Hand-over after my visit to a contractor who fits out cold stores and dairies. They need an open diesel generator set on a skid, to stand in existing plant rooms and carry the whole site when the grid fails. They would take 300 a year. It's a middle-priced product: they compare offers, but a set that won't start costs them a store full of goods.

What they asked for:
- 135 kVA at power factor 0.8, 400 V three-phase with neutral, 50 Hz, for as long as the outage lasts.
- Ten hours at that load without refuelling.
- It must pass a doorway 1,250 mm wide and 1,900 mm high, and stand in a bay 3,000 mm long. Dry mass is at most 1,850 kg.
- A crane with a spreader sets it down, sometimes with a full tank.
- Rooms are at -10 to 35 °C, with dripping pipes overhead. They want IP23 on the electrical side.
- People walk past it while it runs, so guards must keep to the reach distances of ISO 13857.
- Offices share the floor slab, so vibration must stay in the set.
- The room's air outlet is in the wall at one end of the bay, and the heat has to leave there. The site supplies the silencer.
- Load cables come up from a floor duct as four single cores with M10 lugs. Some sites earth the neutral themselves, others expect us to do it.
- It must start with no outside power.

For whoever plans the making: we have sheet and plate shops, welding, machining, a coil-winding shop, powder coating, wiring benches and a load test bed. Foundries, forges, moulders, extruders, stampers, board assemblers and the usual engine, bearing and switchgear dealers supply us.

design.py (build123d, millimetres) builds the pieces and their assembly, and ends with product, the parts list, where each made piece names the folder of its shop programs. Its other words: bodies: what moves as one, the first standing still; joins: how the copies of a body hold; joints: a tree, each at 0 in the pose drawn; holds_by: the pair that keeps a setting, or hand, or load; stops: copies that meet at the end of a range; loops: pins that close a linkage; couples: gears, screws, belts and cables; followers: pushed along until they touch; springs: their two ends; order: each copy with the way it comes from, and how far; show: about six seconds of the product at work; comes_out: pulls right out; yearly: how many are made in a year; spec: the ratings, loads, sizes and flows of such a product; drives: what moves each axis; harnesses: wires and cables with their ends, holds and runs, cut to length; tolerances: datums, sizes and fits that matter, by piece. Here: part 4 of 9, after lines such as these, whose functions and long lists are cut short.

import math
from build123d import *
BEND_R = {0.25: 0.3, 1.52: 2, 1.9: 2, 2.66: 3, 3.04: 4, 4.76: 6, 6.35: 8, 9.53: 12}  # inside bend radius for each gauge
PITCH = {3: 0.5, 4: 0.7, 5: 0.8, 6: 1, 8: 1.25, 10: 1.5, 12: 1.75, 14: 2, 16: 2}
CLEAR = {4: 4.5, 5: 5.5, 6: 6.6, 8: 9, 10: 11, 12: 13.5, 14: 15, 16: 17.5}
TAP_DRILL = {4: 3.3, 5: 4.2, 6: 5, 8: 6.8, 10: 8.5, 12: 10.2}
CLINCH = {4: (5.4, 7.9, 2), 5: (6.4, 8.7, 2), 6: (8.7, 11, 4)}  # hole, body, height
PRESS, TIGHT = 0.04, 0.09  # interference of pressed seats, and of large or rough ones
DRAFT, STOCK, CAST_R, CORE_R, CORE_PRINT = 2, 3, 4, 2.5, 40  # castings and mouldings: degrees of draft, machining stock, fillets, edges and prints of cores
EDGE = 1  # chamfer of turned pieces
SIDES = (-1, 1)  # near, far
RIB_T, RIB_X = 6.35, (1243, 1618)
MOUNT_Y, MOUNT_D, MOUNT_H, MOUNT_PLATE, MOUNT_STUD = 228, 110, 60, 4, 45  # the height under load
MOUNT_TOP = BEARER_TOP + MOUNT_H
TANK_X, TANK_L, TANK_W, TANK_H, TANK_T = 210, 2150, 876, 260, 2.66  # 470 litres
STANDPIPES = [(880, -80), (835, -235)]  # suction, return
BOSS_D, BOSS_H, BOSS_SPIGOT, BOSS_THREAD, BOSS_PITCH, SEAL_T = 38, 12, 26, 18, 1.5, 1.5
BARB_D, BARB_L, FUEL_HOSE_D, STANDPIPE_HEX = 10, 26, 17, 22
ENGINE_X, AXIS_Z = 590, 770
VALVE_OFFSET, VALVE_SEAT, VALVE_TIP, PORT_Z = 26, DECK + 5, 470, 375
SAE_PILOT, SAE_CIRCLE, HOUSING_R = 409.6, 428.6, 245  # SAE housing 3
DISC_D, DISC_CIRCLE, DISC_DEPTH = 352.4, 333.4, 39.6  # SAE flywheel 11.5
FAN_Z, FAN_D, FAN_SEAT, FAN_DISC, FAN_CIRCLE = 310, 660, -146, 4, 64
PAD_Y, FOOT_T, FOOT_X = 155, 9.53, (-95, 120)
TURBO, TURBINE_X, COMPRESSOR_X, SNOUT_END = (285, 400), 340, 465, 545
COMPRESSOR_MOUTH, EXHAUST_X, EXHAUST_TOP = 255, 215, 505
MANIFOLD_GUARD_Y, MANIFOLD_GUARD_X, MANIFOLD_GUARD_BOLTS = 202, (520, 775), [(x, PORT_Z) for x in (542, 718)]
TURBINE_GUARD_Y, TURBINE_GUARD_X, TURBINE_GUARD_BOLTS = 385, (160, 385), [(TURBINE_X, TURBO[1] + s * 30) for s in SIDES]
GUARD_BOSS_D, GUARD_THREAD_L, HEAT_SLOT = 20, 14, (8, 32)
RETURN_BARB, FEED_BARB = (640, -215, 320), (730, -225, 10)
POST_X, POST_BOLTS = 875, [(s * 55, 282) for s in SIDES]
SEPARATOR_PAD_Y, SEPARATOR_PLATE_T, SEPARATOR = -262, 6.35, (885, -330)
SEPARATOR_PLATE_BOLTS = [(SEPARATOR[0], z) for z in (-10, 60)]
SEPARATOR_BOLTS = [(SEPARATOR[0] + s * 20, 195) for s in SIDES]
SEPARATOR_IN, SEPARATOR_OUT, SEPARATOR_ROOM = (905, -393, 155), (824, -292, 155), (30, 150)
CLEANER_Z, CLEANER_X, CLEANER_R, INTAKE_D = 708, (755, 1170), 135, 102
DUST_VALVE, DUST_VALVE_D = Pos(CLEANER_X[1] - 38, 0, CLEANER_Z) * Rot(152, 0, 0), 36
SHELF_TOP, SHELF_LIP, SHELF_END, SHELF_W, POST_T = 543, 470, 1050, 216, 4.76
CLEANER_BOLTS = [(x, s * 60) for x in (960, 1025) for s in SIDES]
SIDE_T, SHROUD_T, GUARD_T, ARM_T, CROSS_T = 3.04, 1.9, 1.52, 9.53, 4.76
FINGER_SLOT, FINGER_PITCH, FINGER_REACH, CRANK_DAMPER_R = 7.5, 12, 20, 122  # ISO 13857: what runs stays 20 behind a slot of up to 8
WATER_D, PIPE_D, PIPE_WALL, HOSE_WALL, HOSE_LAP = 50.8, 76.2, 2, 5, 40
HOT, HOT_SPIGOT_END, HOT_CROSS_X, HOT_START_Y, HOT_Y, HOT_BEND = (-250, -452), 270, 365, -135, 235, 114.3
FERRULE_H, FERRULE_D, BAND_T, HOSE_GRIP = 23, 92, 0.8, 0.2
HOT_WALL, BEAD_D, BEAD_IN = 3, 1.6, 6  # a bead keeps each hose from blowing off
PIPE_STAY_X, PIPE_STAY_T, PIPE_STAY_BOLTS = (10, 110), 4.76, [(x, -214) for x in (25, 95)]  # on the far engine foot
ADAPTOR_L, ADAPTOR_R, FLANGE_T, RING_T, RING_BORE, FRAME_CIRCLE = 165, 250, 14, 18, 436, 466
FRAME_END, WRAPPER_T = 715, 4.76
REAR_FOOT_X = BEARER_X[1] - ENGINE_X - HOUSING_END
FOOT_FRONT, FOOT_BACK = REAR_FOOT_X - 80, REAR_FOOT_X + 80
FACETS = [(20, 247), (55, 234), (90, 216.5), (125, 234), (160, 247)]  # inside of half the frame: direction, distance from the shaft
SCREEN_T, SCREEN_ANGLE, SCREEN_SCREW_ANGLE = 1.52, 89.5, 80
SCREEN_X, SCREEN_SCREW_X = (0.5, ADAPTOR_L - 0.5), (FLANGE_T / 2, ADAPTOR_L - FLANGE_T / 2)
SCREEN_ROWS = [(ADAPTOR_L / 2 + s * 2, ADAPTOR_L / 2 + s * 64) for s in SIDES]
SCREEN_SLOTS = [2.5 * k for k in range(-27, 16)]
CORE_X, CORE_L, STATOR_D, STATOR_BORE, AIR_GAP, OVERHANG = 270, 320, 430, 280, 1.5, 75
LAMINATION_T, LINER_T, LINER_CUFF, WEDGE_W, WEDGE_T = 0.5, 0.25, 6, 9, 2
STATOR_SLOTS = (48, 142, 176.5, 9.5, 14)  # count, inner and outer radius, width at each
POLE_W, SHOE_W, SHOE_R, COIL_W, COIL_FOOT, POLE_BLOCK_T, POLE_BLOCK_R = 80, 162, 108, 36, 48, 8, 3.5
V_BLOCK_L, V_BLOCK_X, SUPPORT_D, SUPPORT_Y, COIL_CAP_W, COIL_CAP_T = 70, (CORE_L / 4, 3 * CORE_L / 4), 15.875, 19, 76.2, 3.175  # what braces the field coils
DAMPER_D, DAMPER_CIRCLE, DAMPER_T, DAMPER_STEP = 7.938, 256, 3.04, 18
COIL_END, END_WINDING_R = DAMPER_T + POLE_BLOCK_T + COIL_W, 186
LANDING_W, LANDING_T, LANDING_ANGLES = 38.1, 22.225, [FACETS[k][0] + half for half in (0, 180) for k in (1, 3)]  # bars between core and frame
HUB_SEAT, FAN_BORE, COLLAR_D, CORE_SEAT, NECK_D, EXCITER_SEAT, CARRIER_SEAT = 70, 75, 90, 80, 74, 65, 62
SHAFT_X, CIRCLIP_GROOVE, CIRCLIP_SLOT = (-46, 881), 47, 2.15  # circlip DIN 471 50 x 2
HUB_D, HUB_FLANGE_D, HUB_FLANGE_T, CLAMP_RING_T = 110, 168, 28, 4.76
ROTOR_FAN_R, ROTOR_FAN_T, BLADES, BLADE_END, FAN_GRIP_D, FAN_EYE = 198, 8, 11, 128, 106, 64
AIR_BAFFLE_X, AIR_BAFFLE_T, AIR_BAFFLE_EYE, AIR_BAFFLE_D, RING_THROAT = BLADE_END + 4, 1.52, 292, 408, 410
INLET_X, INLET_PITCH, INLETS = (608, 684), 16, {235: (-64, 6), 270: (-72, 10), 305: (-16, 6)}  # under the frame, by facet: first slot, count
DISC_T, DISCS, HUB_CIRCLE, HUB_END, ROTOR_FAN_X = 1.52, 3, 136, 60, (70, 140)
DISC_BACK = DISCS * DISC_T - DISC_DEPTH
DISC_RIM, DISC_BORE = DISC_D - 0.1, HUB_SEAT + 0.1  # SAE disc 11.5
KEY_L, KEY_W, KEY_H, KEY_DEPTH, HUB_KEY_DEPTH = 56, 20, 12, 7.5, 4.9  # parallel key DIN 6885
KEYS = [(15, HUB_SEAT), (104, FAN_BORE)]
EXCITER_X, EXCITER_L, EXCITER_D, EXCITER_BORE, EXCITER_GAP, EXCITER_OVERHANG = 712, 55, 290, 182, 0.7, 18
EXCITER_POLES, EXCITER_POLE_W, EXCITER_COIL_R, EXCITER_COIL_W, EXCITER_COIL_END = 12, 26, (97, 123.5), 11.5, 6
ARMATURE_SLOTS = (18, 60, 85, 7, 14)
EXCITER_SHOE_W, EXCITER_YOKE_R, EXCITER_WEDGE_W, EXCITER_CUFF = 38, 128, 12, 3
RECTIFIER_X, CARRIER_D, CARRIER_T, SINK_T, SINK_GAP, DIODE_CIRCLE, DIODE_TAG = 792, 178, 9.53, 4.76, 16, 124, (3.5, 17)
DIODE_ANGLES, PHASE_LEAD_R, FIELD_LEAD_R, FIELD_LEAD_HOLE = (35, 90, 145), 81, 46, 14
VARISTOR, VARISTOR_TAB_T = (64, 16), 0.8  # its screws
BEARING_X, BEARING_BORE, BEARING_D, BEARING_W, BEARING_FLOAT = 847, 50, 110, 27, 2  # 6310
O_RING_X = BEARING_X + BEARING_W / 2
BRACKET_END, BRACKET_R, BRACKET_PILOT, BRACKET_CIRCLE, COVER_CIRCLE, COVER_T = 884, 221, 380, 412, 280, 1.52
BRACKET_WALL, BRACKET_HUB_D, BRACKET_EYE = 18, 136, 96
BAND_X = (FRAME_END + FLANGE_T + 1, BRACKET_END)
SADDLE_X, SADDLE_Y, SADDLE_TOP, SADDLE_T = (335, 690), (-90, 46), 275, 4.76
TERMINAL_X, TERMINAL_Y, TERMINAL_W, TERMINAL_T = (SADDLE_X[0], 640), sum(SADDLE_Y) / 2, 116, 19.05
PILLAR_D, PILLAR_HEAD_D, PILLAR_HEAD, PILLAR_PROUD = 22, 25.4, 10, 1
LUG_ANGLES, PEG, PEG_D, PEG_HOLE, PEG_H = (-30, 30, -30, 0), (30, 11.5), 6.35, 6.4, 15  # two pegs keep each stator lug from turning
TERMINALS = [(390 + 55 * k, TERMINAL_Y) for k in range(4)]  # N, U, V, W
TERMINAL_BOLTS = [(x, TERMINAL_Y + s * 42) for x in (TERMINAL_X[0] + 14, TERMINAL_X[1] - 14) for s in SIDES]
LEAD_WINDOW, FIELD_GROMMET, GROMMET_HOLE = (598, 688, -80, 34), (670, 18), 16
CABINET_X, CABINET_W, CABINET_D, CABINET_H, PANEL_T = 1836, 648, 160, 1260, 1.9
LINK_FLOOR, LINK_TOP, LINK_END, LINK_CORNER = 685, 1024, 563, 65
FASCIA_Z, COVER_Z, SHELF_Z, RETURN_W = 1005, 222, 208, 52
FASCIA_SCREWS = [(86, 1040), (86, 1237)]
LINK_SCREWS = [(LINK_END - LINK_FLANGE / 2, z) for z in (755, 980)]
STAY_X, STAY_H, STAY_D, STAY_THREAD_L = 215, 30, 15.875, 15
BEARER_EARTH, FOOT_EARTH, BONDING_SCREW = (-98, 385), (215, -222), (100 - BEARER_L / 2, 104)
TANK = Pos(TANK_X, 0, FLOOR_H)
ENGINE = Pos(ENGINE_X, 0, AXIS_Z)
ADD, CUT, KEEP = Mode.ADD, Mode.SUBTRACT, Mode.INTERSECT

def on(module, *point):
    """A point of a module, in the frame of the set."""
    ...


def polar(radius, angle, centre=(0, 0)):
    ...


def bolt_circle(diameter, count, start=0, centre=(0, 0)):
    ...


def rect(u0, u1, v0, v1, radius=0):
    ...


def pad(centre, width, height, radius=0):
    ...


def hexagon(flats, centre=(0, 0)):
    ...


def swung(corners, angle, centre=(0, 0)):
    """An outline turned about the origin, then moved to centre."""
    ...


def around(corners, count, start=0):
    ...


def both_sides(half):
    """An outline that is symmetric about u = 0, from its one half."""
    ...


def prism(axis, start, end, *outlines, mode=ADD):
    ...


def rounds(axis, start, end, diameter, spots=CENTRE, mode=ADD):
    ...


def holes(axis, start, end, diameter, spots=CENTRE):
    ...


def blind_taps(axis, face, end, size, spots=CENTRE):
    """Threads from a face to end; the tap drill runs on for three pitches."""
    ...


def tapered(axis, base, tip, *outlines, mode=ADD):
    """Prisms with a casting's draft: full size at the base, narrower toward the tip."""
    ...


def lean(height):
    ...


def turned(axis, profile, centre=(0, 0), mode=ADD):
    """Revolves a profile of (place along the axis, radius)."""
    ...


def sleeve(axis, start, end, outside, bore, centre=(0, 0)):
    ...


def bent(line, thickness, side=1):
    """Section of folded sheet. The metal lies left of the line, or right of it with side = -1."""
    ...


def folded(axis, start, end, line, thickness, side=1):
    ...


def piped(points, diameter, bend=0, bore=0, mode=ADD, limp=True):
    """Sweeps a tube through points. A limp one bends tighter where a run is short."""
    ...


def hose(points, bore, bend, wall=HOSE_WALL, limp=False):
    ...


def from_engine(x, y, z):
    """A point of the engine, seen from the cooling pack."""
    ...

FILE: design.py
def make_hot_elbow_hose():
    return hose([(HOT_SPIGOT_END - HOSE_LAP, *HOT), (HOT_CROSS_X, *HOT), (HOT_CROSS_X, HOT_START_Y + HOSE_LAP, HOT[1])], PIPE_D, 75)


HOT_END = from_engine(COMPRESSOR_X, HOT_Y, COMPRESSOR_MOUTH - 20)
HOT_RUN = [(HOT_CROSS_X, HOT_START_Y, HOT[1]), (HOT_CROSS_X, HOT_Y, HOT[1]), (HOT_END[0], HOT_Y, HOT[1]), HOT_END]


def make_hot_pipe():
    with BuildPart() as pipe:
        piped(HOT_RUN, PIPE_D, HOT_BEND, PIPE_D - 2 * HOT_WALL, limp=False)
    return pipe.part


def make_pipe_bead():
    """A hoop of wire round a pipe's end."""
    with BuildPart() as bead:
        Torus((PIPE_D + BEAD_D) / 2, BEAD_D / 2)
    return bead.part


def make_pipe_stay():
    """Welded under the hot pipe, so that its hoses carry no weight."""
    face, belly = PAD_Y + FOOT_T, FAN_Z + HOT[1] - PIPE_D / 2
    with BuildPart() as stay:
        folded("x", *PIPE_STAY_X, [(HOT_Y + 15, belly), (face, belly), (face, PIPE_STAY_BOLTS[0][1] - 16)], PIPE_STAY_T)
        holes("y", face, face + PIPE_STAY_T, CLEAR[8], PIPE_STAY_BOLTS)
    return stay.part


def heat_guard(ends, face, level, reach, half, chamfer, bolts):
    """A slotted trough that stands off hot iron, so that air passes behind it."""
    rows = [level + s * (HEAT_SLOT[1] / 2 + 2) for s in SIDES]
    slots = [(x, z) for x in range(ends[0] + 15, ends[1] - 10, 15) for z in rows if all(abs(x - bolt) > 16 for bolt, _ in bolts)]
    with BuildPart() as guard:
        folded("x", *ends, [(y, level + z) for z, y in both_sides([(half, face - reach), (half, face - chamfer), (half - chamfer, face)])], GUARD_T)
        prism("y", face, face + GUARD_T, *[pad(p, *HEAT_SLOT, 3) for p in slots], mode=CUT)
        holes("y", face, face + GUARD_T, CLEAR[8], bolts)
    return guard.part


def make_manifold_guard():
    """Also keeps the manifold's heat off the intake hose."""
    return heat_guard(MANIFOLD_GUARD_X, MANIFOLD_GUARD_Y, PORT_Z, 80, 62, 16, MANIFOLD_GUARD_BOLTS)


def make_turbine_guard():
    half, chamfer, lip = 96, 50, 20
    with BuildPart() as guard:
        add(heat_guard(TURBINE_GUARD_X, TURBINE_GUARD_Y, TURBO[1], 130, half, chamfer, TURBINE_GUARD_BOLTS))
        prism("x", 0, EXHAUST_X + 84, swung(rect(lip, 150, -10, 80), 135, (TURBINE_GUARD_Y, TURBO[1] + half - chamfer)), mode=CUT)  # clears the outlet's flange
    return guard.part


def make_turbo_hose():
    return hose([(0, 0, -20 - HOSE_LAP), (0, 0, HOSE_LAP)], PIPE_D, 0)


def make_hose_clip(diameter):
    width = 16
    with BuildPart() as clip:
        sleeve("z", -width / 2, width / 2, diameter + 2 * BAND_T, diameter)
        rounds("y", -width, width, 11, [(diameter / 2 + 5.8, 0)])
    return clip.part


def make_ear_clip():
    half, r = 3.5, FUEL_HOSE_D / 2
    with BuildPart() as clip:
        rounds("z", -half, half, FUEL_HOSE_D + 2 * BAND_T)
        prism("z", -half, half, rect(0, r + 4, -3, 3, 1.2))
        holes("z", -half, half, FUEL_HOSE_D)
        prism("z", -half, half, rect(0, r + 4 - BAND_T, BAND_T - 3, 3 - BAND_T), mode=CUT)
    return clip.part


INTAKE = [(CLEANER_X[0] - 13, 0, CLEANER_Z), (650, 0, CLEANER_Z), (625, TURBO[0], 572), (625, *TURBO), (SNOUT_END - 32, *TURBO)]


def make_intake_hose():
    return hose(INTAKE, INTAKE_D, 64)


def make_air_cleaner():
    (front, rear), axis, r = CLEANER_X, (0, CLEANER_Z), CLEANER_R
    seam, inlet = rear - 84, [(front + 77, CLEANER_Z + 52)]
    with BuildPart() as scroll:
        rounds("x", front + 14, front + 140, 2 * r + 20, [axis])
        prism("y", -2 * r, 0, [(front + 100, CLEANER_Z + 20), (front + 140, CLEANER_Z + 20), (front + 140, CLEANER_Z - r), (front, CLEANER_Z - r), (front + 50, CLEANER_Z - 40, 120)], mode=KEEP)
    with BuildPart() as body:
        turned("x", [(front - 43, 0), (front - 43, INTAKE_D / 2), (front - 12, INTAKE_D / 2), (front - 12, 64), (front, 64), (front, r, 12), (seam - 40, r + 3), (seam - 34, r + 12), (seam, r + 12), (seam, 0)], axis)
        rounds("y", -165, 0, 118, inlet)
        add(scroll.part)
        prism("z", SHELF_TOP, CLEANER_Z - 60, rect(925, SHELF_END, -84, 84, 6))
        prism("z", SHELF_TOP + 8, CLEANER_Z - 70, *[rect(x, x + 8, -108, 108) for x in range(928, SHELF_END - 8, 22)])
        holes("x", front + 4, seam, 2 * r - 10, [axis])
        holes("x", front - 43, front + 4, INTAKE_D - 8, [axis])
        holes("y", -165, -40, 110, inlet)
        sleeve("x", front + 2, front + 150, 214, 208, axis)  # the air swirls round this before it meets the element
        holes("z", SHELF_TOP, SHELF_TOP + 20, 8, CLEANER_BOLTS)
    return body.part


def make_air_cleaner_cover():
    rear, r, axis = CLEANER_X[1], CLEANER_R + 15, (0, CLEANER_Z)
    seam = rear - 84
    with BuildPart() as cover:
        turned("x", [(seam, r - 20), (seam, r - 7), (seam + 8, r - 7), (seam + 8, r), (rear, r - 3, 18), (rear, 0), (rear - 4, 0), (rear - 4, r - 20)], axis)
        prism("x", seam + 30, seam + 62, *[swung(rect(r - 8, r + 2, -7, 7), a + b, axis) for a in (30, 155, 270) for b in (-12, 0, 12)], mode=CUT)  # grips
        with Locations(DUST_VALVE):
            Cylinder(DUST_VALVE_D / 2, r + 1, align=(Align.CENTER, Align.CENTER, Align.MIN), mode=CUT)
    return cover.part


def duckbill(wall=0):
    root, tip, r = CLEANER_R, CLEANER_R + 52, DUST_VALVE_D / 2 - wall
    with BuildPart() as bill:
        rounds("z", root, tip, 2 * r)
        prism("x", -2 * r, 2 * r, both_sides([(r + 1, root), (r + 1, tip - 26), (3.1 - wall, tip)]), mode=KEEP)
    return bill.part


def make_dust_valve():
    """The suction holds its lips shut; origin on the cleaner's axis."""
    with BuildPart() as valve:
        add(duckbill())
        add(duckbill(3), mode=CUT)
    return valve.part


def make_air_element():
    with BuildPart() as element:
        sleeve("x", CLEANER_X[0] + 4, CLEANER_X[1] - 4, 200, 120, (0, CLEANER_Z))
    return element.part


def make_restriction_indicator():
    with BuildPart() as gauge:
        turned("z", [(64, 0), (64, 4), (150, 4), (150, 15), (168, 15), (168, 21), (180, 21, 4), (180, 0)])
    return gauge.part


def make_cleaner_post():
    half, foot, web = SHELF_W / 2, HOUSING_R + 10, SHELF_W / 2 - POST_T - 0.2
    with BuildPart() as post:
        folded("z", foot, SHELF_LIP, [(POST_X + 65, half), (POST_X, half), (POST_X, -half), (POST_X + 65, -half)], POST_T)
        prism("x", POST_X, POST_X + POST_T, both_sides([(half - 12, foot), (half - 12, SHELF_LIP + 3), (web, SHELF_LIP + 3), (web, SHELF_TOP - POST_T, BEND_R[POST_T] + 1)]))
        holes("x", POST_X, POST_X + POST_T, CLEAR[12], POST_BOLTS)
    return post.part


def make_cleaner_shelf():
    with BuildPart() as shelf:
        folded("x", POST_X, SHELF_END, both_sides([(SHELF_W / 2, SHELF_LIP), (SHELF_W / 2, SHELF_TOP)]), POST_T)
        holes("z", SHELF_LIP, SHELF_TOP, CLEAR[8], CLEANER_BOLTS)
    return shelf.part


def make_separator_plate():
    face = SEPARATOR_PAD_Y - SEPARATOR_PLATE_T
    with BuildPart() as plate:
        prism("y", face, SEPARATOR_PAD_Y, rect(SEPARATOR[0] - 36, SEPARATOR[0] + 36, -40, 213, 10))
        holes("y", face, SEPARATOR_PAD_Y, CLEAR[10], SEPARATOR_PLATE_BOLTS)
        holes("y", face, SEPARATOR_PAD_Y, CLEAR[8], SEPARATOR_BOLTS)
    return plate.part


def make_separator_head():
    """The fuel goes down round the element and comes up out of its middle."""
    (x, y), face, seat = SEPARATOR, SEPARATOR_PAD_Y - SEPARATOR_PLATE_T, SEPARATOR_ROOM[1]
    with BuildPart() as head:
        turned("z", [(seat, 0), (seat, 48), (166, 48, 5), (166, 40), (212, 38, 10), (212, 9), (222, 9), (222, 0)], SEPARATOR)
        prism("y", y, face, rect(x - 32, x + 32, 180, 208, 6))
        for port_x, port_y, z in (SEPARATOR_IN, SEPARATOR_OUT):
            piped([(x, y, z + 22), (port_x, port_y, z + 22), (port_x, port_y, z)], 22, 14, limp=False)
            rounds("z", z - BARB_L, z, BARB_D, [(port_x, port_y)])
        for (*port, z), radius in ((SEPARATOR_IN, 38), (SEPARATOR_OUT, 0)):
            mouth = polar(radius, math.degrees(math.atan2(port[1] - y, port[0] - x)), SEPARATOR)
            rounds("z", seat, z + 22, 14, [mouth])
            piped([(*mouth, seat), (*mouth, z + 22), (*port, z + 22), (*port, z - BARB_L)], 7, 12, mode=CUT)
        holes("y", face - 18, face, 8, SEPARATOR_BOLTS)
    return head.part


def make_separator_can():
    """Water gathers under the element, over the drain."""
    floor, seat = SEPARATOR_ROOM
    with BuildPart() as can:
        turned("z", [(seat, 45), (seat, 47), (-4, 47, 10), (-4, 14), (-30, 12), (-30, 0), (floor, 0), (floor, 16), (-2, 16), (-2, 45, 8)], SEPARATOR)
    return can.part


def make_separator_primer():
    x, y = SEPARATOR
    with BuildPart() as knob:
        turned("x", [(x - 88, 0), (x - 88, 22, 6), (x - 58, 22), (x - 58, 16), (x - 30, 16), (x - 30, 0)], (y - 12, 188))
        add(make_separator_head(), mode=CUT)
    return knob.part


def barb(module, x, y, z, way, run=65):
    """Where a fuel hose starts on its barb, and where it may first bend."""
    return [on(module, x, y, z), on(module, x, y, z + way * run)]

STANDPIPE_TOP = TANK_H + BOSS_H + SEAL_T + STANDPIPE_HEX
FUEL_LINES = {
    "Suction hose": barb(TANK, *STANDPIPES[0], STANDPIPE_TOP, 1, 100) + [(815, -205, 400), (828, -252, 540), (895, -274, 602), (1020, -290, 625), (1180, -320, 606), (1305, -368, 620), (1405, -393, 690)] + barb(ENGINE, *SEPARATOR_IN, -1, 105)[::-1],
    "Return hose": barb(TANK, *STANDPIPES[1], STANDPIPE_TOP, 1, 130) + [(880, -222, 485), (850, -212, 550), (940, -235, 605), (1100, -258, 648), (1205, -272, 725), (1232, -278, 860)] + barb(ENGINE, *RETURN_BARB, -1)[::-1],
    "Feed hose": barb(ENGINE, *SEPARATOR_OUT, -1, 215) + [(1365, -265, 650)] + barb(ENGINE, *FEED_BARB, -1, 90)[::-1],
}


def make_fuel_hose(name):
    return hose(FUEL_LINES[name], BARB_D, 220, (FUEL_HOSE_D - BARB_D) / 2, limp=True)


# ======== Alternator: four poles, brushless, one bearing

def frame_line(out=0):
    """Corners of the frame's upper half, from ridge to ridge; out moves every facet outward."""
    facets = [(-FACETS[0][0], FACETS[0][1]), *FACETS, (360 - FACETS[-1][0], FACETS[-1][1])]
    corners = []
    for (a, p), (b, q) in zip(facets, facets[1:]):
        turn = math.radians(b - a)
        corners.append(polar((q + out - (p + out) * math.cos(turn)) / math.sin(turn), a + 90, polar(p + out, a)))
    return corners


def frame_outline():
    upper = frame_line(WRAPPER_T)
    radius = BEND_R[WRAPPER_T] + WRAPPER_T
    half = [upper[0], *[(*p, radius) for p in upper[1:-1]]]
    return half + swung(half, 180)


def make_lower_wrapper():
    with BuildPart() as wrapper:
        folded("x", ADAPTOR_L + RING_T, FRAME_END - RING_T, swung(frame_line(), 180), WRAPPER_T, -1)
        prism("x", *INLET_X, *[swung(pad((dict(FACETS)[angle - 180], first + INLET_PITCH * k), 3 * WRAPPER_T, FINGER_SLOT), angle) for angle, (first, count) in INLETS.items() for k in range(count)], mode=CUT)
    return wrapper.part


def make_upper_wrapper():
    with BuildPart() as wrapper:
        folded("x", ADAPTOR_L + RING_T, FRAME_END - RING_T, frame_line(), WRAPPER_T, -1)
        prism("z", 200, 240, rect(*LEAD_WINDOW, 12), mode=CUT)  # for the winding's leads
    return wrapper.part


def make_landing_bar():
    with BuildPart() as bar:
        prism("x", CORE_X - 10, CORE_X + CORE_L + 10, pad((FACETS[1][1] - LANDING_T / 2, 0), LANDING_T, LANDING_W))
    return bar.part


def make_drive_ring():
    """Faced, bored and tapped after all welding, with the frame set up on the stator's bore."""
    start, end = ADAPTOR_L, ADAPTOR_L + RING_T
    with BuildPart() as ring:
        rounds("x", start, end, 2 * ADAPTOR_R)
        prism("x", start, end, frame_outline())
        holes("x", start, end, RING_THROAT)
        holes("x", start, start + SPIGOT_L + AIR_BAFFLE_T, RING_BORE)
        holes("x", start, end, 10, FRAME_BOLT_RING)  # tapped M10
    return ring.part


def make_end_ring():
    """Machined in the drive ring's set-up, so that both registers run true to the stator's bore."""
    start = FRAME_END - RING_T
    with BuildPart() as ring:
        prism("x", start, FRAME_END, frame_outline())
        holes("x", start, FRAME_END, BRACKET_PILOT)
        holes("x", start, FRAME_END, 10, BRACKET_BOLTS)  # tapped M10
    return ring.part


def make_alternator_foot():
    x, sole, half, top = REAR_FOOT_X, MOUNT_TOP - AXIS_Z, MOUNT_Y + 52, -140
    with BuildPart() as foot:
        folded("y", -half, half, [(FOOT_FRONT, top), (FOOT_FRONT, sole), (FOOT_BACK, sole), (FOOT_BACK, top)], FOOT_T)
        prism("x", FOOT_FRONT, FOOT_BACK, frame_outline(), *[[(s * 225, top), (s * half, sole + 50), (s * half, top)] for s in SIDES], mode=CUT)
        holes("z", sole, sole + FOOT_T, CLEAR[16], [(x, s * MOUNT_Y) for s in SIDES])
        holes("x", FOOT_FRONT, x, 10, [FOOT_EARTH])  # tapped M10, masked from paint
    return foot.part


def make_foot_web():
    """Stiffens the foot between the mounts."""
    half = MOUNT_Y - MOUNT_D / 2 - 8
    with BuildPart() as web:
        prism("x", -RIB_T / 2, RIB_T / 2, both_sides([(half, 0), (half, 10 - MOUNT_H, 8)]))
    return web.part


def make_loom_stay():
    with BuildPart() as stay:
        rounds("z", 0, STAY_H, STAY_D)
        blind_taps("z", STAY_H, STAY_H - STAY_THREAD_L, 6)
    return stay.part


def make_terminal_saddle():
    (near, far), seat = SADDLE_Y, FACETS[2][1] + WRAPPER_T
    with BuildPart() as saddle:
        folded("x", *SADDLE_X, [(far, seat), (far, SADDLE_TOP), (near, SADDLE_TOP), (near, seat)], SADDLE_T)
        prism("z", seat, SADDLE_TOP, rect(TERMINAL_X[0] + 28, TERMINAL_X[1] - 28, near + 18, far - 18, 10), mode=CUT)
        prism("z", seat, SADDLE_TOP, pad((TERMINAL_X[1] - 28, TERMINAL_Y), 50, 44, 10), mode=CUT)
        holes("z", seat, SADDLE_TOP, GROMMET_HOLE, [FIELD_GROMMET])
        holes("z", seat, SADDLE_TOP, 8, TERMINAL_BOLTS)  # tapped M8
        holes("y", near, far, 20, [(SADDLE_X[0] + 40, seat + 20)])  # for shackles
    return saddle.part


PEGS = [peg for at, angle in zip(TERMINALS, LUG_ANGLES) for peg in swung([(PEG[0], s * PEG[1]) for s in SIDES], angle, at)]


def make_terminal_board():
    top = SADDLE_TOP + TERMINAL_T
    with BuildPart() as board:
        prism("z", SADDLE_TOP, top, rect(*TERMINAL_X, TERMINAL_Y - TERMINAL_W / 2, TERMINAL_Y + TERMINAL_W / 2))
        holes("z", SADDLE_TOP, top, PILLAR_D, TERMINALS)
        holes("z", SADDLE_TOP, top, PEG_HOLE, PEGS)
        holes("z", SADDLE_TOP, top, CLEAR[8], TERMINAL_BOLTS)
    return board.part


def make_terminal_pillar():
    """Carries the current through the board from lug to lug, at 0.7 A/mm2. It stands proud of both faces, so that no laminate is in either joint."""
    r, foot = (PILLAR_D + TIGHT) / 2, -TERMINAL_T - PILLAR_PROUD
    with BuildPart() as pillar:
        turned("z", [(foot, 0), (foot, r - 0.3), (foot + PILLAR_PROUD, r), (0, r), (0, PILLAR_HEAD_D / 2), (PILLAR_HEAD, PILLAR_HEAD_D / 2), (PILLAR_HEAD, 0)])
        holes("z", foot, PILLAR_HEAD, 10)  # tapped M10
    return pillar.part


def make_lug_peg():
    with BuildPart() as peg:
        rounds("z", -PEG_H, TERMINAL_T - 1, PEG_D)
    return peg.part


SAE_BOLTS, FRAME_BOLT_RING = bolt_circle(SAE_CIRCLE, 12, 15), bolt_circle(FRAME_CIRCLE, 12, 15)
SPOT_FACE_D, SCREEN_THREAD_L, COVER_THREAD_L = 28, 14, 12
ADAPTOR_ARM, ADAPTOR_ARMS = (215, ADAPTOR_R - 8, -19, 19, 8), (6, 30)  # section at the root; count, first
BRACKET_BOLTS, COVER_BOLTS = bolt_circle(BRACKET_CIRCLE, 6), bolt_circle(COVER_CIRCLE, 4, 45)
SPIGOT_L, SAE_SPIGOT_R, FRAME_SPIGOT_R = 6, SAE_PILOT / 2 - 0.05, RING_BORE / 2 - 0.05  # SAE adaptor 3
ADAPTOR_TURNED = [(-SPIGOT_L, 185), (-SPIGOT_L, SAE_SPIGOT_R - 1), (1 - SPIGOT_L, SAE_SPIGOT_R), (0, SAE_SPIGOT_R), (0, ADAPTOR_R), (ADAPTOR_L, ADAPTOR_R),
                  (ADAPTOR_L, FRAME_SPIGOT_R), (ADAPTOR_L + SPIGOT_L - 1, FRAME_SPIGOT_R), (ADAPTOR_L + SPIGOT_L, FRAME_SPIGOT_R - 1), (ADAPTOR_L + SPIGOT_L, 185)]


AIR_BAFFLE_LINE = [(AIR_BAFFLE_X, AIR_BAFFLE_EYE / 2), (AIR_BAFFLE_X, AIR_BAFFLE_D / 2), (ADAPTOR_L + SPIGOT_L, AIR_BAFFLE_D / 2), (ADAPTOR_L + SPIGOT_L, RING_BORE / 2 - 0.5)]


def make_air_baffle():
    """Covers the fan's blades and parts its discharge from its eye. The adaptor's spigot nips its rim in the drive ring."""
    with BuildPart() as baffle:
        turned("x", bent(AIR_BAFFLE_LINE, AIR_BAFFLE_T, -1))
    return baffle.part


def adaptor_casting():
    """Two flanges on six waisted arms; the cooling air leaves between them."""
    front, rear = FLANGE_T - 1, ADAPTOR_L - FLANGE_T + 1
    with BuildPart() as casting:
        for inner, face, way, bore, spigot in ((front, 0, -1, 194, SAE_SPIGOT_R), (rear, ADAPTOR_L, 1, 208, FRAME_SPIGOT_R)):
            nose, outer, rim = face + way * (SPIGOT_L + STOCK), face + way * STOCK, ADAPTOR_R + STOCK
            turned("x", [(inner, bore - lean(nose - inner)), (nose, bore), (nose, spigot + STOCK), (outer, spigot + STOCK + lean(SPIGOT_L), CAST_R), (outer, rim), (inner, rim + lean(outer - inner))])
            tapered("x", inner, ADAPTOR_L / 2, *around(rect(*ADAPTOR_ARM), *ADAPTOR_ARMS))
        fillet([edge for face in casting.faces().filter_by(Axis.X) if 0 < face.center().X < ADAPTOR_L for edge in face.edges() if edge.length < 50], CAST_R)
        rounds("x", front, FLANGE_T + 1.5, 26, SAE_BOLTS)  # seats of the bolts' heads
        rounds("x", ADAPTOR_L - FLANGE_T - 1.5, rear, 26, FRAME_BOLT_RING)
    return casting.part


def make_adaptor():
    with BuildPart() as adaptor:
        add(adaptor_casting())
        turned("x", ADAPTOR_TURNED, mode=KEEP)
        for face, seat, bolts in ((0, FLANGE_T, SAE_BOLTS), (ADAPTOR_L, ADAPTOR_L - FLANGE_T, FRAME_BOLT_RING)):
            holes("x", seat, ADAPTOR_L / 2, SPOT_FACE_D, bolts)
            holes("x", face, seat, CLEAR[10], bolts)
        with Locations(SCREEN_SEATS):
            CounterBoreHole(TAP_DRILL[6] / 2, 3, SCREEN_THREAD_L, SCREEN_THREAD_L + 3 * PITCH[6])  # tapped M6
    return adaptor.part


SCREEN_SEATS = [Rot(a - 90, 0, 0) * Pos(x, 0, ADAPTOR_R + SCREEN_T) for middle in (0, 180) for a in (middle - SCREEN_SCREW_ANGLE, middle + SCREEN_SCREW_ANGLE) for x in SCREEN_SCREW_X]


def make_air_screen():
    """Half a rolled band, blind on top against drips."""
    with BuildPart() as screen:
        sleeve("x", *SCREEN_X, 2 * (ADAPTOR_R + SCREEN_T), 2 * ADAPTOR_R)
        prism("x", 0, ADAPTOR_L, [(0, 0), polar(400, -SCREEN_ANGLE), (400, 0), polar(400, SCREEN_ANGLE)], mode=KEEP)
        for row in SCREEN_ROWS:
            prism("x", *row, *[swung(pad((ADAPTOR_R, 0), 10, FINGER_SLOT), angle) for angle in SCREEN_SLOTS], mode=CUT)
        with Locations(SCREEN_SEATS[:4]):
            Hole(CLEAR[6] / 2, 5)
    return screen.part


def slot_outlines(count, inner, outer, narrow, wide, radius=0):
    return around([(inner, -narrow / 2), (outer, -wide / 2, radius), (outer, wide / 2, radius), (inner, narrow / 2)], count)


def slotted_core(length, outside, bore, slots, mouth):
    """A laminated stack; mouth gives the radii and width of the slots' openings."""
    with BuildPart() as core:
        sleeve("x", 0, length, outside, bore)
        prism("x", 0, length, *slot_outlines(*slots), mode=CUT)
        prism("x", 0, length, *around(rect(mouth[0], mouth[1], -mouth[2] / 2, mouth[2] / 2), slots[0]), mode=CUT)
    return core.part


def slot_winding(length, slots, overhang, inner, outer):
    """Conductors in the slots, and the laced end windings."""
    neck, round_off = overhang / 5, overhang / 4
    with BuildPart() as winding:
        prism("x", -neck, length + neck, *slot_outlines(*slots))
        for face, way in ((0, -1), (length, 1)):
            turned("x", [(face + way * neck, inner), (face + way * neck, outer), (face + way * overhang, outer, round_off), (face + way * overhang, inner, round_off)])
    return winding.part


def make_stator_core():
    with BuildPart() as core:
        add(slotted_core(CORE_L, STATOR_D, STATOR_BORE, STATOR_SLOTS, (STATOR_BORE / 2 - 1, STATOR_SLOTS[1] + 1, 3.5)))
        prism("x", 0, CORE_L, *[swung(pad((FACETS[1][1] - LANDING_T / 2, 0), LANDING_T, LANDING_W + 0.3), a) for a in LANDING_ANGLES], mode=CUT)  # the bars key it to the frame
    return core.part


def make_slot_liner():
    with BuildPart() as liner:
        folded("x", -LINER_CUFF, CORE_L + LINER_CUFF, [corner[:2] for corner in slot_outlines(*STATOR_SLOTS)[0]], LINER_T)
    return liner.part


def make_slot_wedge():
    with BuildPart() as wedge:
        prism("x", -LINER_CUFF, CORE_L + LINER_CUFF, pad((STATOR_SLOTS[1] + WEDGE_T / 2, 0), WEDGE_T, WEDGE_W))
    return wedge.part


def make_stator_winding():
    count, inner, outer, narrow, wide = STATOR_SLOTS
    radii = (inner + WEDGE_T, outer - LINER_T)
    widths = [narrow + (wide - narrow) * (r - inner) / (outer - inner) - 2 * LINER_T for r in radii]
    return slot_winding(CORE_L, (count, *radii, *widths, BEND_R[LINER_T]), OVERHANG, radii[0] + 0.5, END_WINDING_R)


def make_exciter_field_core():
    shoe, yoke = EXCITER_COIL_R[0] - LINER_T, EXCITER_YOKE_R
    with BuildPart() as core:
        sleeve("x", 0, EXCITER_L, EXCITER_D + TIGHT, 2 * yoke)
        prism("x", 0, EXCITER_L, *around(both_sides([(EXCITER_POLE_W / 2, yoke + 1), (EXCITER_POLE_W / 2, shoe), (EXCITER_SHOE_W / 2, shoe), (EXCITER_SHOE_W / 2, shoe - 12)]), EXCITER_POLES))
        holes("x", 0, EXCITER_L, EXCITER_BORE)
    return core.part


def make_exciter_field_liner():
    """Lines the room between two poles: shoe, flank and yoke."""
    shoe = EXCITER_COIL_R[0] - LINER_T
    flank = [(EXCITER_SHOE_W / 2 + 3, shoe), (EXCITER_POLE_W / 2, shoe), (EXCITER_POLE_W / 2, EXCITER_YOKE_R - 1)]
    with BuildPart() as liner:
        folded("x", -EXCITER_CUFF, EXCITER_L + EXCITER_CUFF, flank + swung([(-y, z) for y, z in reversed(flank)], -360 / EXCITER_POLES), LINER_T, -1)
    return liner.part


def make_exciter_field_coil():
    half, end, build = EXCITER_POLE_W / 2 + LINER_T, EXCITER_COIL_END, EXCITER_COIL_W
    with BuildPart() as coil:
        prism("z", *EXCITER_COIL_R, rect(-end - build, EXCITER_L + end + build, -half - build, half + build, end - EXCITER_CUFF + build))
        prism("z", *EXCITER_COIL_R, rect(-end, EXCITER_L + end, -half, half, end - EXCITER_CUFF), mode=CUT)
        fillet(coil.faces().sort_by(Axis.Z)[0].inner_wires()[0].edges(), BEND_R[LINER_T])
    return coil.part


def make_exciter_rotor_core():
    with BuildPart() as core:
        add(slotted_core(EXCITER_L, EXCITER_BORE - 2 * EXCITER_GAP, EXCITER_SEAT, ARMATURE_SLOTS, (ARMATURE_SLOTS[2] - 1, EXCITER_BORE / 2, 3)))
        holes("x", 0, EXCITER_L, FIELD_LEAD_HOLE - 4, bolt_circle(2 * FIELD_LEAD_R, 2))
    return core.part


def make_exciter_slot_liner():
    _, inner, outer, narrow, wide = ARMATURE_SLOTS
    with BuildPart() as liner:
        folded("x", -EXCITER_CUFF, EXCITER_L + EXCITER_CUFF, [(outer, wide / 2), (inner, narrow / 2), (inner, -narrow / 2), (outer, -wide / 2)], LINER_T)
    return liner.part


def make_exciter_rotor_winding():
    count, inner, outer, narrow, wide = ARMATURE_SLOTS
    radii = (outer - WEDGE_T, inner + LINER_T)
    widths = [narrow + (wide - narrow) * (r - inner) / (outer - inner) - 2 * LINER_T for r in radii]
    return slot_winding(EXCITER_L, (count, *radii, *widths, BEND_R[LINER_T]), EXCITER_OVERHANG, inner - 4, radii[0])


def make_exciter_wedge():
    with BuildPart() as wedge:
        prism("x", -EXCITER_CUFF, EXCITER_L + EXCITER_CUFF, pad((ARMATURE_SLOTS[2] - WEDGE_T / 2, 0), WEDGE_T, EXCITER_WEDGE_W))
    return wedge.part


DAMPERS = [polar(DAMPER_CIRCLE / 2, 90 * pole + DAMPER_STEP * k) for pole in range(4) for k in (-1, 0, 1)]
SUPPORTS = sum(around([(SHOE_R - LINER_T + COIL_CAP_T + SUPPORT_D / 2, s * SUPPORT_Y) for s in SIDES], 4), [])


def rotor_stack(length, bore):
    radius = STATOR_BORE / 2 - AIR_GAP
    pole = [(POLE_W / 2, -POLE_W / 2), (SHOE_R, -POLE_W / 2), (SHOE_R, -SHOE_W / 2), (radius + 5, -SHOE_W / 2), (radius + 5, SHOE_W / 2), (SHOE_R, SHOE_W / 2), (SHOE_R, POLE_W / 2)]
    with BuildPart() as stack:
        prism("x", 0, length, sum(around(pole, 4), []))
        rounds("x", 0, length, 2 * radius, mode=KEEP)
        holes("x", 0, length, bore)
        holes("x", 0, length, DAMPER_D + 0.1, DAMPERS)
        holes("x", 0, length, SUPPORT_D + 0.1, SUPPORTS)
    return stack.part


def make_rotor_core():
    return rotor_stack(CORE_L, CORE_SEAT)


def make_damper_plate():
    return rotor_stack(DAMPER_T, COLLAR_D + 2)


def make_damper_bar():
    with BuildPart() as bar:
        rounds("x", -DAMPER_T - 2, CORE_L + DAMPER_T + 2, DAMPER_D)
    return bar.part


def make_pole_liner():
    """Lies on a pole's flank and under its shoe; origin in the middle of the core."""
    half = CORE_L / 2 + DAMPER_T + 2
    with BuildPart() as liner:
        folded("x", -half, half, [(SHOE_W / 2, SHOE_R), (POLE_W / 2, SHOE_R), (POLE_W / 2, COIL_FOOT - 3)], LINER_T)
    return liner.part


def make_pole_block():
    """Rounds a pole's end for its coil."""
    with BuildPart() as block:
        prism("z", COIL_FOOT, SHOE_R, pad((0, 0), POLE_BLOCK_T, POLE_W, POLE_BLOCK_R))
    return block.part


def make_field_coil():
    inner, end, top = POLE_W / 2 + LINER_T, COIL_END - COIL_W, SHOE_R - LINER_T
    with BuildPart() as coil:
        prism("z", COIL_FOOT, top, rect(-COIL_END, CORE_L + COIL_END, -inner - COIL_W, inner + COIL_W, COIL_W + POLE_BLOCK_R))
        prism("z", COIL_FOOT, top, rect(-end, CORE_L + end, -inner, inner, POLE_BLOCK_R), mode=CUT)
        fillet(coil.faces().sort_by(Axis.Z)[-1].inner_wires()[0].edges(), BEND_R[LINER_T])
        prism("x", -60, CORE_L + 60, both_sides([(COIL_FOOT - 3, COIL_FOOT), (SHOE_R, SHOE_R + 3)]), mode=KEEP)  # bevelled to clear its neighbours
    return coil.part


COIL_FLANK, COIL_TOP, SHOE_TIP = POLE_W / 2 + LINER_T + COIL_W, SHOE_R - LINER_T, SHOE_W / 2 + 1
V_BLOCK = [(COIL_FLANK, COIL_FLANK + 4), (COIL_FLANK + 4, COIL_FLANK), (COIL_TOP, COIL_FLANK), (COIL_TOP, SHOE_TIP), (SHOE_TIP, COIL_TOP), (COIL_FLANK, COIL_TOP)]


def make_coil_wedge():
    """V-block between two coils. It lies under the tips of both shoes, and takes the coils' sideways throw."""
    with BuildPart() as wedge:
        prism("x", -V_BLOCK_L / 2, V_BLOCK_L / 2, V_BLOCK)
    return wedge.part


def make_coil_support():
    """Runs through a pole's shoe and stands over the end turns."""
    with BuildPart() as bar:
        rounds("x", -COIL_END, CORE_L + COIL_END, SUPPORT_D)
    return bar.part


def make_coil_cap():
    """Insulates the end turns from their two supports, and spreads the load."""
    with BuildPart() as cap:
        prism("z", 0, COIL_CAP_T, pad((0, 0), COIL_W, COIL_CAP_W))
    return cap.part


SHAFT_SEATS = [  # free end, shoulder, diameter: hub, fan, main core, exciter, rectifier, bearing (k5)
    (SHAFT_X[0], HUB_END, HUB_SEAT + PRESS), (HUB_END, ROTOR_FAN_X[1], FAN_BORE + TIGHT), (CORE_X + CORE_L + 2, CORE_X, CORE_SEAT + TIGHT),
    (RECTIFIER_X, EXCITER_X, EXCITER_SEAT + TIGHT), (BEARING_X, RECTIFIER_X, CARRIER_SEAT + TIGHT), (SHAFT_X[1], BEARING_X, BEARING_BORE + 0.01)]


def shaft_outline(stock=0):
    """Each ground seat has a lead-in at its free end and a relief at its shoulder."""
    def seat(free, shoulder, diameter):
        way, r = 1 if shoulder > free else -1, diameter / 2
        return [(free, r - 0.5), (free + way * (2 + 4 * stock), r + stock), (shoulder - way * (4 + 3 * stock), r + stock), (shoulder - way * 3, r - 0.3), (shoulder, r - 0.3)][::way]

    hub, fan, core, *rear = [seat(*row) for row in SHAFT_SEATS]
    return hub + fan + [(ROTOR_FAN_X[1], COLLAR_D / 2), (CORE_X, COLLAR_D / 2)] + core + [(core[-1][0] + 10, NECK_D / 2), (EXCITER_X, NECK_D / 2)] + sum(rear, [])


def centre_hole(end, way):
    """DIN 332 A 4."""
    return [(end, 0), (end, 4.25), (end + way * 3.9, 2), (end + way * 8, 2), (end + way * 9.2, 0)]


def make_rotor_shaft():
    groove = BEARING_X + BEARING_W
    with BuildPart() as shaft:
        turned("x", [(SHAFT_X[0], 0), *shaft_outline(), (SHAFT_X[1], 0)])
        turned("x", rect(groove, groove + CIRCLIP_SLOT, CIRCLIP_GROOVE / 2, BEARING_BORE), mode=CUT)
        for end, way in zip(SHAFT_X, (1, -1)):
            turned("x", centre_hole(end, way), mode=CUT)
        for x, seat in KEYS:
            prism("z", seat / 2 - KEY_DEPTH, seat, pad((x, 0), KEY_L, KEY_W, KEY_W / 2), mode=CUT)
    return shaft.part


def make_shaft_circlip():
    inner, back, lug, lug_w, gap = CIRCLIP_GROOVE / 2, 5.1, 6.9, 5, 6.3
    with BuildPart() as ring:
        rounds("z", 0, 2, CIRCLIP_GROOVE + 1.6 * back, [(0, 0.2 * back)])
        prism("z", 0, 2, rect(-gap / 2 - lug_w, gap / 2 + lug_w, -inner - lug, 0))
        rounds("z", 0, 2, CIRCLIP_GROOVE + 2 * lug, mode=KEEP)
        holes("z", 0, 2, CIRCLIP_GROOVE)
        prism("z", 0, 2, rect(-gap / 2, gap / 2, -inner - 2 * lug, 0), mode=CUT)
        holes("z", 0, 2, 2.5, [(s * (gap + lug_w) / 2, -27.3) for s in SIDES])  # for the pliers
    return ring.part


def make_key():
    with BuildPart() as key:
        prism("z", 0, KEY_H, pad((0, 0), KEY_L, KEY_W, KEY_W / 2))
    return key.part


def hub_bore(start, end, seat):
    """Bore with a lead-in at each end, and its keyway."""
    r = seat / 2
    turned("x", [(start, 0), (start, r + EDGE), (start + EDGE, r), (end - EDGE, r), (end, r + EDGE), (end, 0)], mode=CUT)
    prism("x", start, end, rect(-KEY_W / 2, KEY_W / 2, 0, r + HUB_KEY_DEPTH), mode=CUT)


HUB_BACK = DISC_BACK + HUB_FLANGE_T
HUB_OUTLINE = [(DISC_BACK, HUB_FLANGE_D / 2, 2), (HUB_BACK, HUB_FLANGE_D / 2), (HUB_BACK, HUB_D / 2, 4), (HUB_END, HUB_D / 2, 2)]  # the discs flex over the rounded rim


def make_coupling_hub():
    with BuildPart() as hub:
        turned("x", [(DISC_BACK, 0), *HUB_OUTLINE, (HUB_END, 0)])
        hub_bore(DISC_BACK, HUB_END, HUB_SEAT)
        holes("x", DISC_BACK, HUB_BACK, 12, bolt_circle(HUB_CIRCLE, 8))  # tapped M12
    return hub.part


def make_clamp_ring():
    """Spreads the hub bolts' grip over the discs."""
    with BuildPart() as ring:
        sleeve("x", -CLAMP_RING_T, 0, HUB_FLANGE_D, 2 * HUB_CIRCLE - HUB_FLANGE_D)
        holes("x", -CLAMP_RING_T, 0, 12.5, bolt_circle(HUB_CIRCLE, 8))
    return ring.part


def make_coupling_disc():
    with BuildPart() as disc:
        sleeve("x", 0, DISC_T, DISC_RIM, DISC_BORE)
        holes("x", 0, DISC_T, CLEAR[10], bolt_circle(DISC_CIRCLE, 8))
        holes("x", 0, DISC_T, 12.5, bolt_circle(HUB_CIRCLE, 8))
    return disc.part


FAN_NOSE = HUB_END + 0.5  # the coupling hub keeps the fan on its seat


def rotor_fan_casting():
    """A disc with radial blades, parted at the disc's front."""
    (front, rear), hub, rim = ROTOR_FAN_X, HUB_D / 2, ROTOR_FAN_R + STOCK
    back, nose, tail, eye = front + ROTOR_FAN_T, FAN_NOSE - STOCK, rear + STOCK, FAN_EYE / 2
    with BuildPart() as casting:
        turned("x", [(front, eye), (nose, eye + lean(front - nose)), (nose, hub), (front, hub + lean(front - nose), CAST_R), (front, rim), (back, rim - lean(ROTOR_FAN_T)),
                     (back, hub + lean(tail - back), 8), (tail, hub), (tail, eye + lean(tail - front))])
        tapered("x", back, BLADE_END, *around(rect(113, ROTOR_FAN_R - 6, -4.5, 4.5, 4), BLADES))
        fillet([edge for edge in casting.edges() if abs(edge.center().X - back) < 0.01 and edge.length < 100], 3)
    return casting.part


def make_rotor_fan():
    rear = ROTOR_FAN_X[1]
    with BuildPart() as fan:
        add(rotor_fan_casting())
        turned("x", [(FAN_NOSE, 0), (FAN_NOSE, ROTOR_FAN_R), (BLADE_END + 1, ROTOR_FAN_R), (BLADE_END + 1, FAN_GRIP_D / 2), (rear, FAN_GRIP_D / 2), (rear, 0)], mode=KEEP)
        hub_bore(FAN_NOSE, rear, FAN_BORE)
    return fan.part


DIODES = [polar(DIODE_CIRCLE / 2, a) for a in DIODE_ANGLES]
SINK_SCREWS = [polar(DIODE_CIRCLE / 2, a) for a in (62, 118)]
VARISTOR_SCREWS = both_sides([VARISTOR])
CARRIER_HOLES = {FIELD_LEAD_HOLE: [(FIELD_LEAD_R, 0)], 10: DIODES, 7: VARISTOR_SCREWS + [polar(PHASE_LEAD_R, a) for a in DIODE_ANGLES]}  # by diameter, in each half


def make_rectifier_carrier():
    with BuildPart() as carrier:
        sleeve("x", 0, CARRIER_T, CARRIER_D, CARRIER_SEAT)
        holes("x", 0, CARRIER_T, 6, SINK_SCREWS + swung(SINK_SCREWS, 180))  # tapped M6
        for diameter, spots in CARRIER_HOLES.items():
            holes("x", 0, CARRIER_T, diameter, spots + swung(spots, 180))
    return carrier.part


def make_diode_plate():
    with BuildPart() as plate:
        sleeve("x", 0, SINK_T, 150, 92)
        prism("x", 0, SINK_T, rect(-90, 90, -90, SINK_GAP / 2), mode=CUT)
        holes("x", 0, SINK_T, CLEAR[6], SINK_SCREWS)
        holes("x", 0, SINK_T, 6, DIODES)  # tapped M6
        holes("x", 0, SINK_T, 4, VARISTOR_SCREWS)  # tapped M4
    return plate.part


def make_diode():
    with BuildPart() as diode:
        rounds("z", -11, 0, 6)
        prism("z", 0, 4, hexagon(17))
        rounds("z", 4, 11, 14)
        prism("y", -0.75, 0.75, rect(-DIODE_TAG[0], DIODE_TAG[0], 10, 21))
        holes("y", -1, 1, 3.6, [(0, DIODE_TAG[1])])
    return diode.part


def make_varistor():
    """Bridges the two diode plates."""
    reach = VARISTOR[1]
    with BuildPart() as varistor:
        prism("z", 0, VARISTOR_TAB_T, pad((0, 0), 10, 2 * reach + 10, 4))
        prism("z", 0, 16, pad((0, 0), 14, 20, 3))
        holes("z", 0, VARISTOR_TAB_T, CLEAR[4], [(0, s * reach) for s in SIDES])
    return varistor.part


def make_bearing_ring(outside, bore):
    with BuildPart() as ring:
        sleeve("z", 0, BEARING_W, outside, bore)
    return ring.part


def make_bearing_o_ring():
    with BuildPart() as ring:
        Torus((109 + 3) / 2, 3 / 2)
    return ring.part


BRACKET_FRONT, BRACKET_BACK, BRACKET_HUB_X, BEARING_STOP = FRAME_END - 5, FRAME_END + FLANGE_T, BEARING_X - 3, BEARING_X + BEARING_W + BEARING_FLOAT
BRACKET_OUTSIDE = [(BRACKET_FRONT, BRACKET_PILOT / 2 - 1), (BRACKET_FRONT + 1, BRACKET_PILOT / 2 - 0.05), (FRAME_END, BRACKET_PILOT / 2 - 0.05), (FRAME_END, BRACKET_R),
                   (BRACKET_BACK, BRACKET_R), (BRACKET_BACK, 186), (BRACKET_END, 186)]
BRACKET_BORES = [(BRACKET_FRONT, EXCITER_D / 2 + 1), (BRACKET_FRONT + 3, EXCITER_D / 2), (EXCITER_X + EXCITER_L, EXCITER_D / 2), (EXCITER_X + EXCITER_L, 80), (BRACKET_HUB_X, 80),
                 (BRACKET_HUB_X, BEARING_D / 2 + 1), (BEARING_X, BEARING_D / 2 + 0.005), (BEARING_STOP, BEARING_D / 2 + 0.005), (BEARING_STOP, BRACKET_EYE / 2), (BRACKET_END, BRACKET_EYE / 2)]
O_RING_GROOVE = rect(O_RING_X - 2, O_RING_X + 2, BEARING_D / 2 - 1, BEARING_D / 2 + 2.5)


def end_bracket_casting():
    """A drum for the exciter between the flange and the bearing's hub, parted at the flange's front."""
    parting, front, back, end, floor = FRAME_END - STOCK, BRACKET_FRONT - STOCK, BRACKET_BACK - 1, BRACKET_END + STOCK, BRACKET_END - BRACKET_WALL
    mouth, drum, hub = EXCITER_D / 2 - STOCK + 0.5, EXCITER_D / 2 + 10, BRACKET_HUB_D / 2
    pilot, rim, seat = BRACKET_PILOT / 2 + STOCK, BRACKET_R + STOCK, BRACKET_BACK + STOCK
    with BuildPart() as casting:
        turned("x", [(front, 0), (front, pilot), (parting, pilot + lean(parting - front), CAST_R), (parting, rim + lean(seat - parting)), (seat, rim), (seat, 194), (back, 191, CAST_R),
                     (back, drum, CAST_R), (end, drum - lean(end - back)), (end, 0)])
        turned("x", [(front, 0), (front, mouth), (floor, mouth - lean(floor - front), 6), (floor, hub + lean(floor - BRACKET_HUB_X + STOCK), CAST_R), (BRACKET_HUB_X - STOCK, hub),
                     (BRACKET_HUB_X - STOCK, BRACKET_EYE / 2 - STOCK), (end, BRACKET_EYE / 2 - STOCK - lean(end - BRACKET_HUB_X + STOCK)), (end, 0)], mode=CUT)
        tapered("x", floor - 1, end, *around([(75, -34, 8), (108, -66, 10), (131, 0, 60), (108, 66, 10), (75, 34, 8)], 4), mode=CUT)  # a crowfoot spanner reaches the diodes, which have 16 to come out
        tapered("x", front, back + 1, *around(rect(160, 182, -35, 35, 9), 12), mode=CUT)  # cooling air
    return casting.part


def make_end_bracket():
    with BuildPart() as bracket:
        add(end_bracket_casting())
        turned("x", BRACKET_OUTSIDE + BRACKET_BORES[::-1], mode=KEEP)
        turned("x", O_RING_GROOVE, mode=CUT)  # the O-ring keeps the sliding outer ring from creeping
        holes("x", FRAME_END, BRACKET_BACK, CLEAR[10], BRACKET_BOLTS)
        blind_taps("x", BRACKET_END, BRACKET_END - COVER_THREAD_L, 6, COVER_BOLTS)
    return bracket.part


def make_cover_band():
    with BuildPart() as band:
        sleeve("x", *BAND_X, 2 * BRACKET_R, 2 * (BRACKET_R - COVER_T))
    return band.part


def make_cover_grille():
    slots = [(y, z) for y in range(-160, 161, 64) for z in range(-192, 193, FINGER_PITCH) if math.hypot(abs(y) + 28, abs(z) + 5) < BRACKET_R - 8
             and math.hypot(abs(y) - 28, z) > BRACKET_EYE / 2 + FINGER_REACH and not any(abs(y - u) < 38 and abs(z - v) < 15 for u, v in COVER_BOLTS)]  # blind over the shaft's end
    with BuildPart() as grille:
        rounds("x", 0, COVER_T, 2 * BRACKET_R)
        prism("x", 0, COVER_T, *[pad(p, 56, FINGER_SLOT) for p in slots], mode=CUT)
        holes("x", 0, COVER_T, CLEAR[6], COVER_BOLTS)
    return grille.part


# ======== Cabinet

def cabinet_side(x, way, floor, screws):
    """Side wall with the link box's cheek; way points into the cabinet."""
    inside, gap = x + way * PANEL_T, 6
    with BuildPart() as side:
        prism("x", x, inside, [(gap, floor), (CABINET_D, floor), (CABINET_D, LINK_FLOOR, LINK_CORNER), (LINK_END + PANEL_T, LINK_FLOOR), (LINK_END + PANEL_T, LINK_TOP, 2), (CABINET_D, LINK_TOP), (CABINET_D, CABINET_H, 4), (0, CABINET_H), (0, FASCIA_Z), (gap, FASCIA_Z)])
        folded("z", floor, FASCIA_Z - 3, [(x, 20), (x, 0), (x + way * RETURN_W, 0)], PANEL_T, way)
        holes("y", 0, PANEL_T, CLINCH[6][0], [p for p in screws if abs(p[0] - x) < RETURN_W])
        holes("x", x, inside, CLEAR[6], FASCIA_SCREWS + LINK_SCREWS)
    return side.part
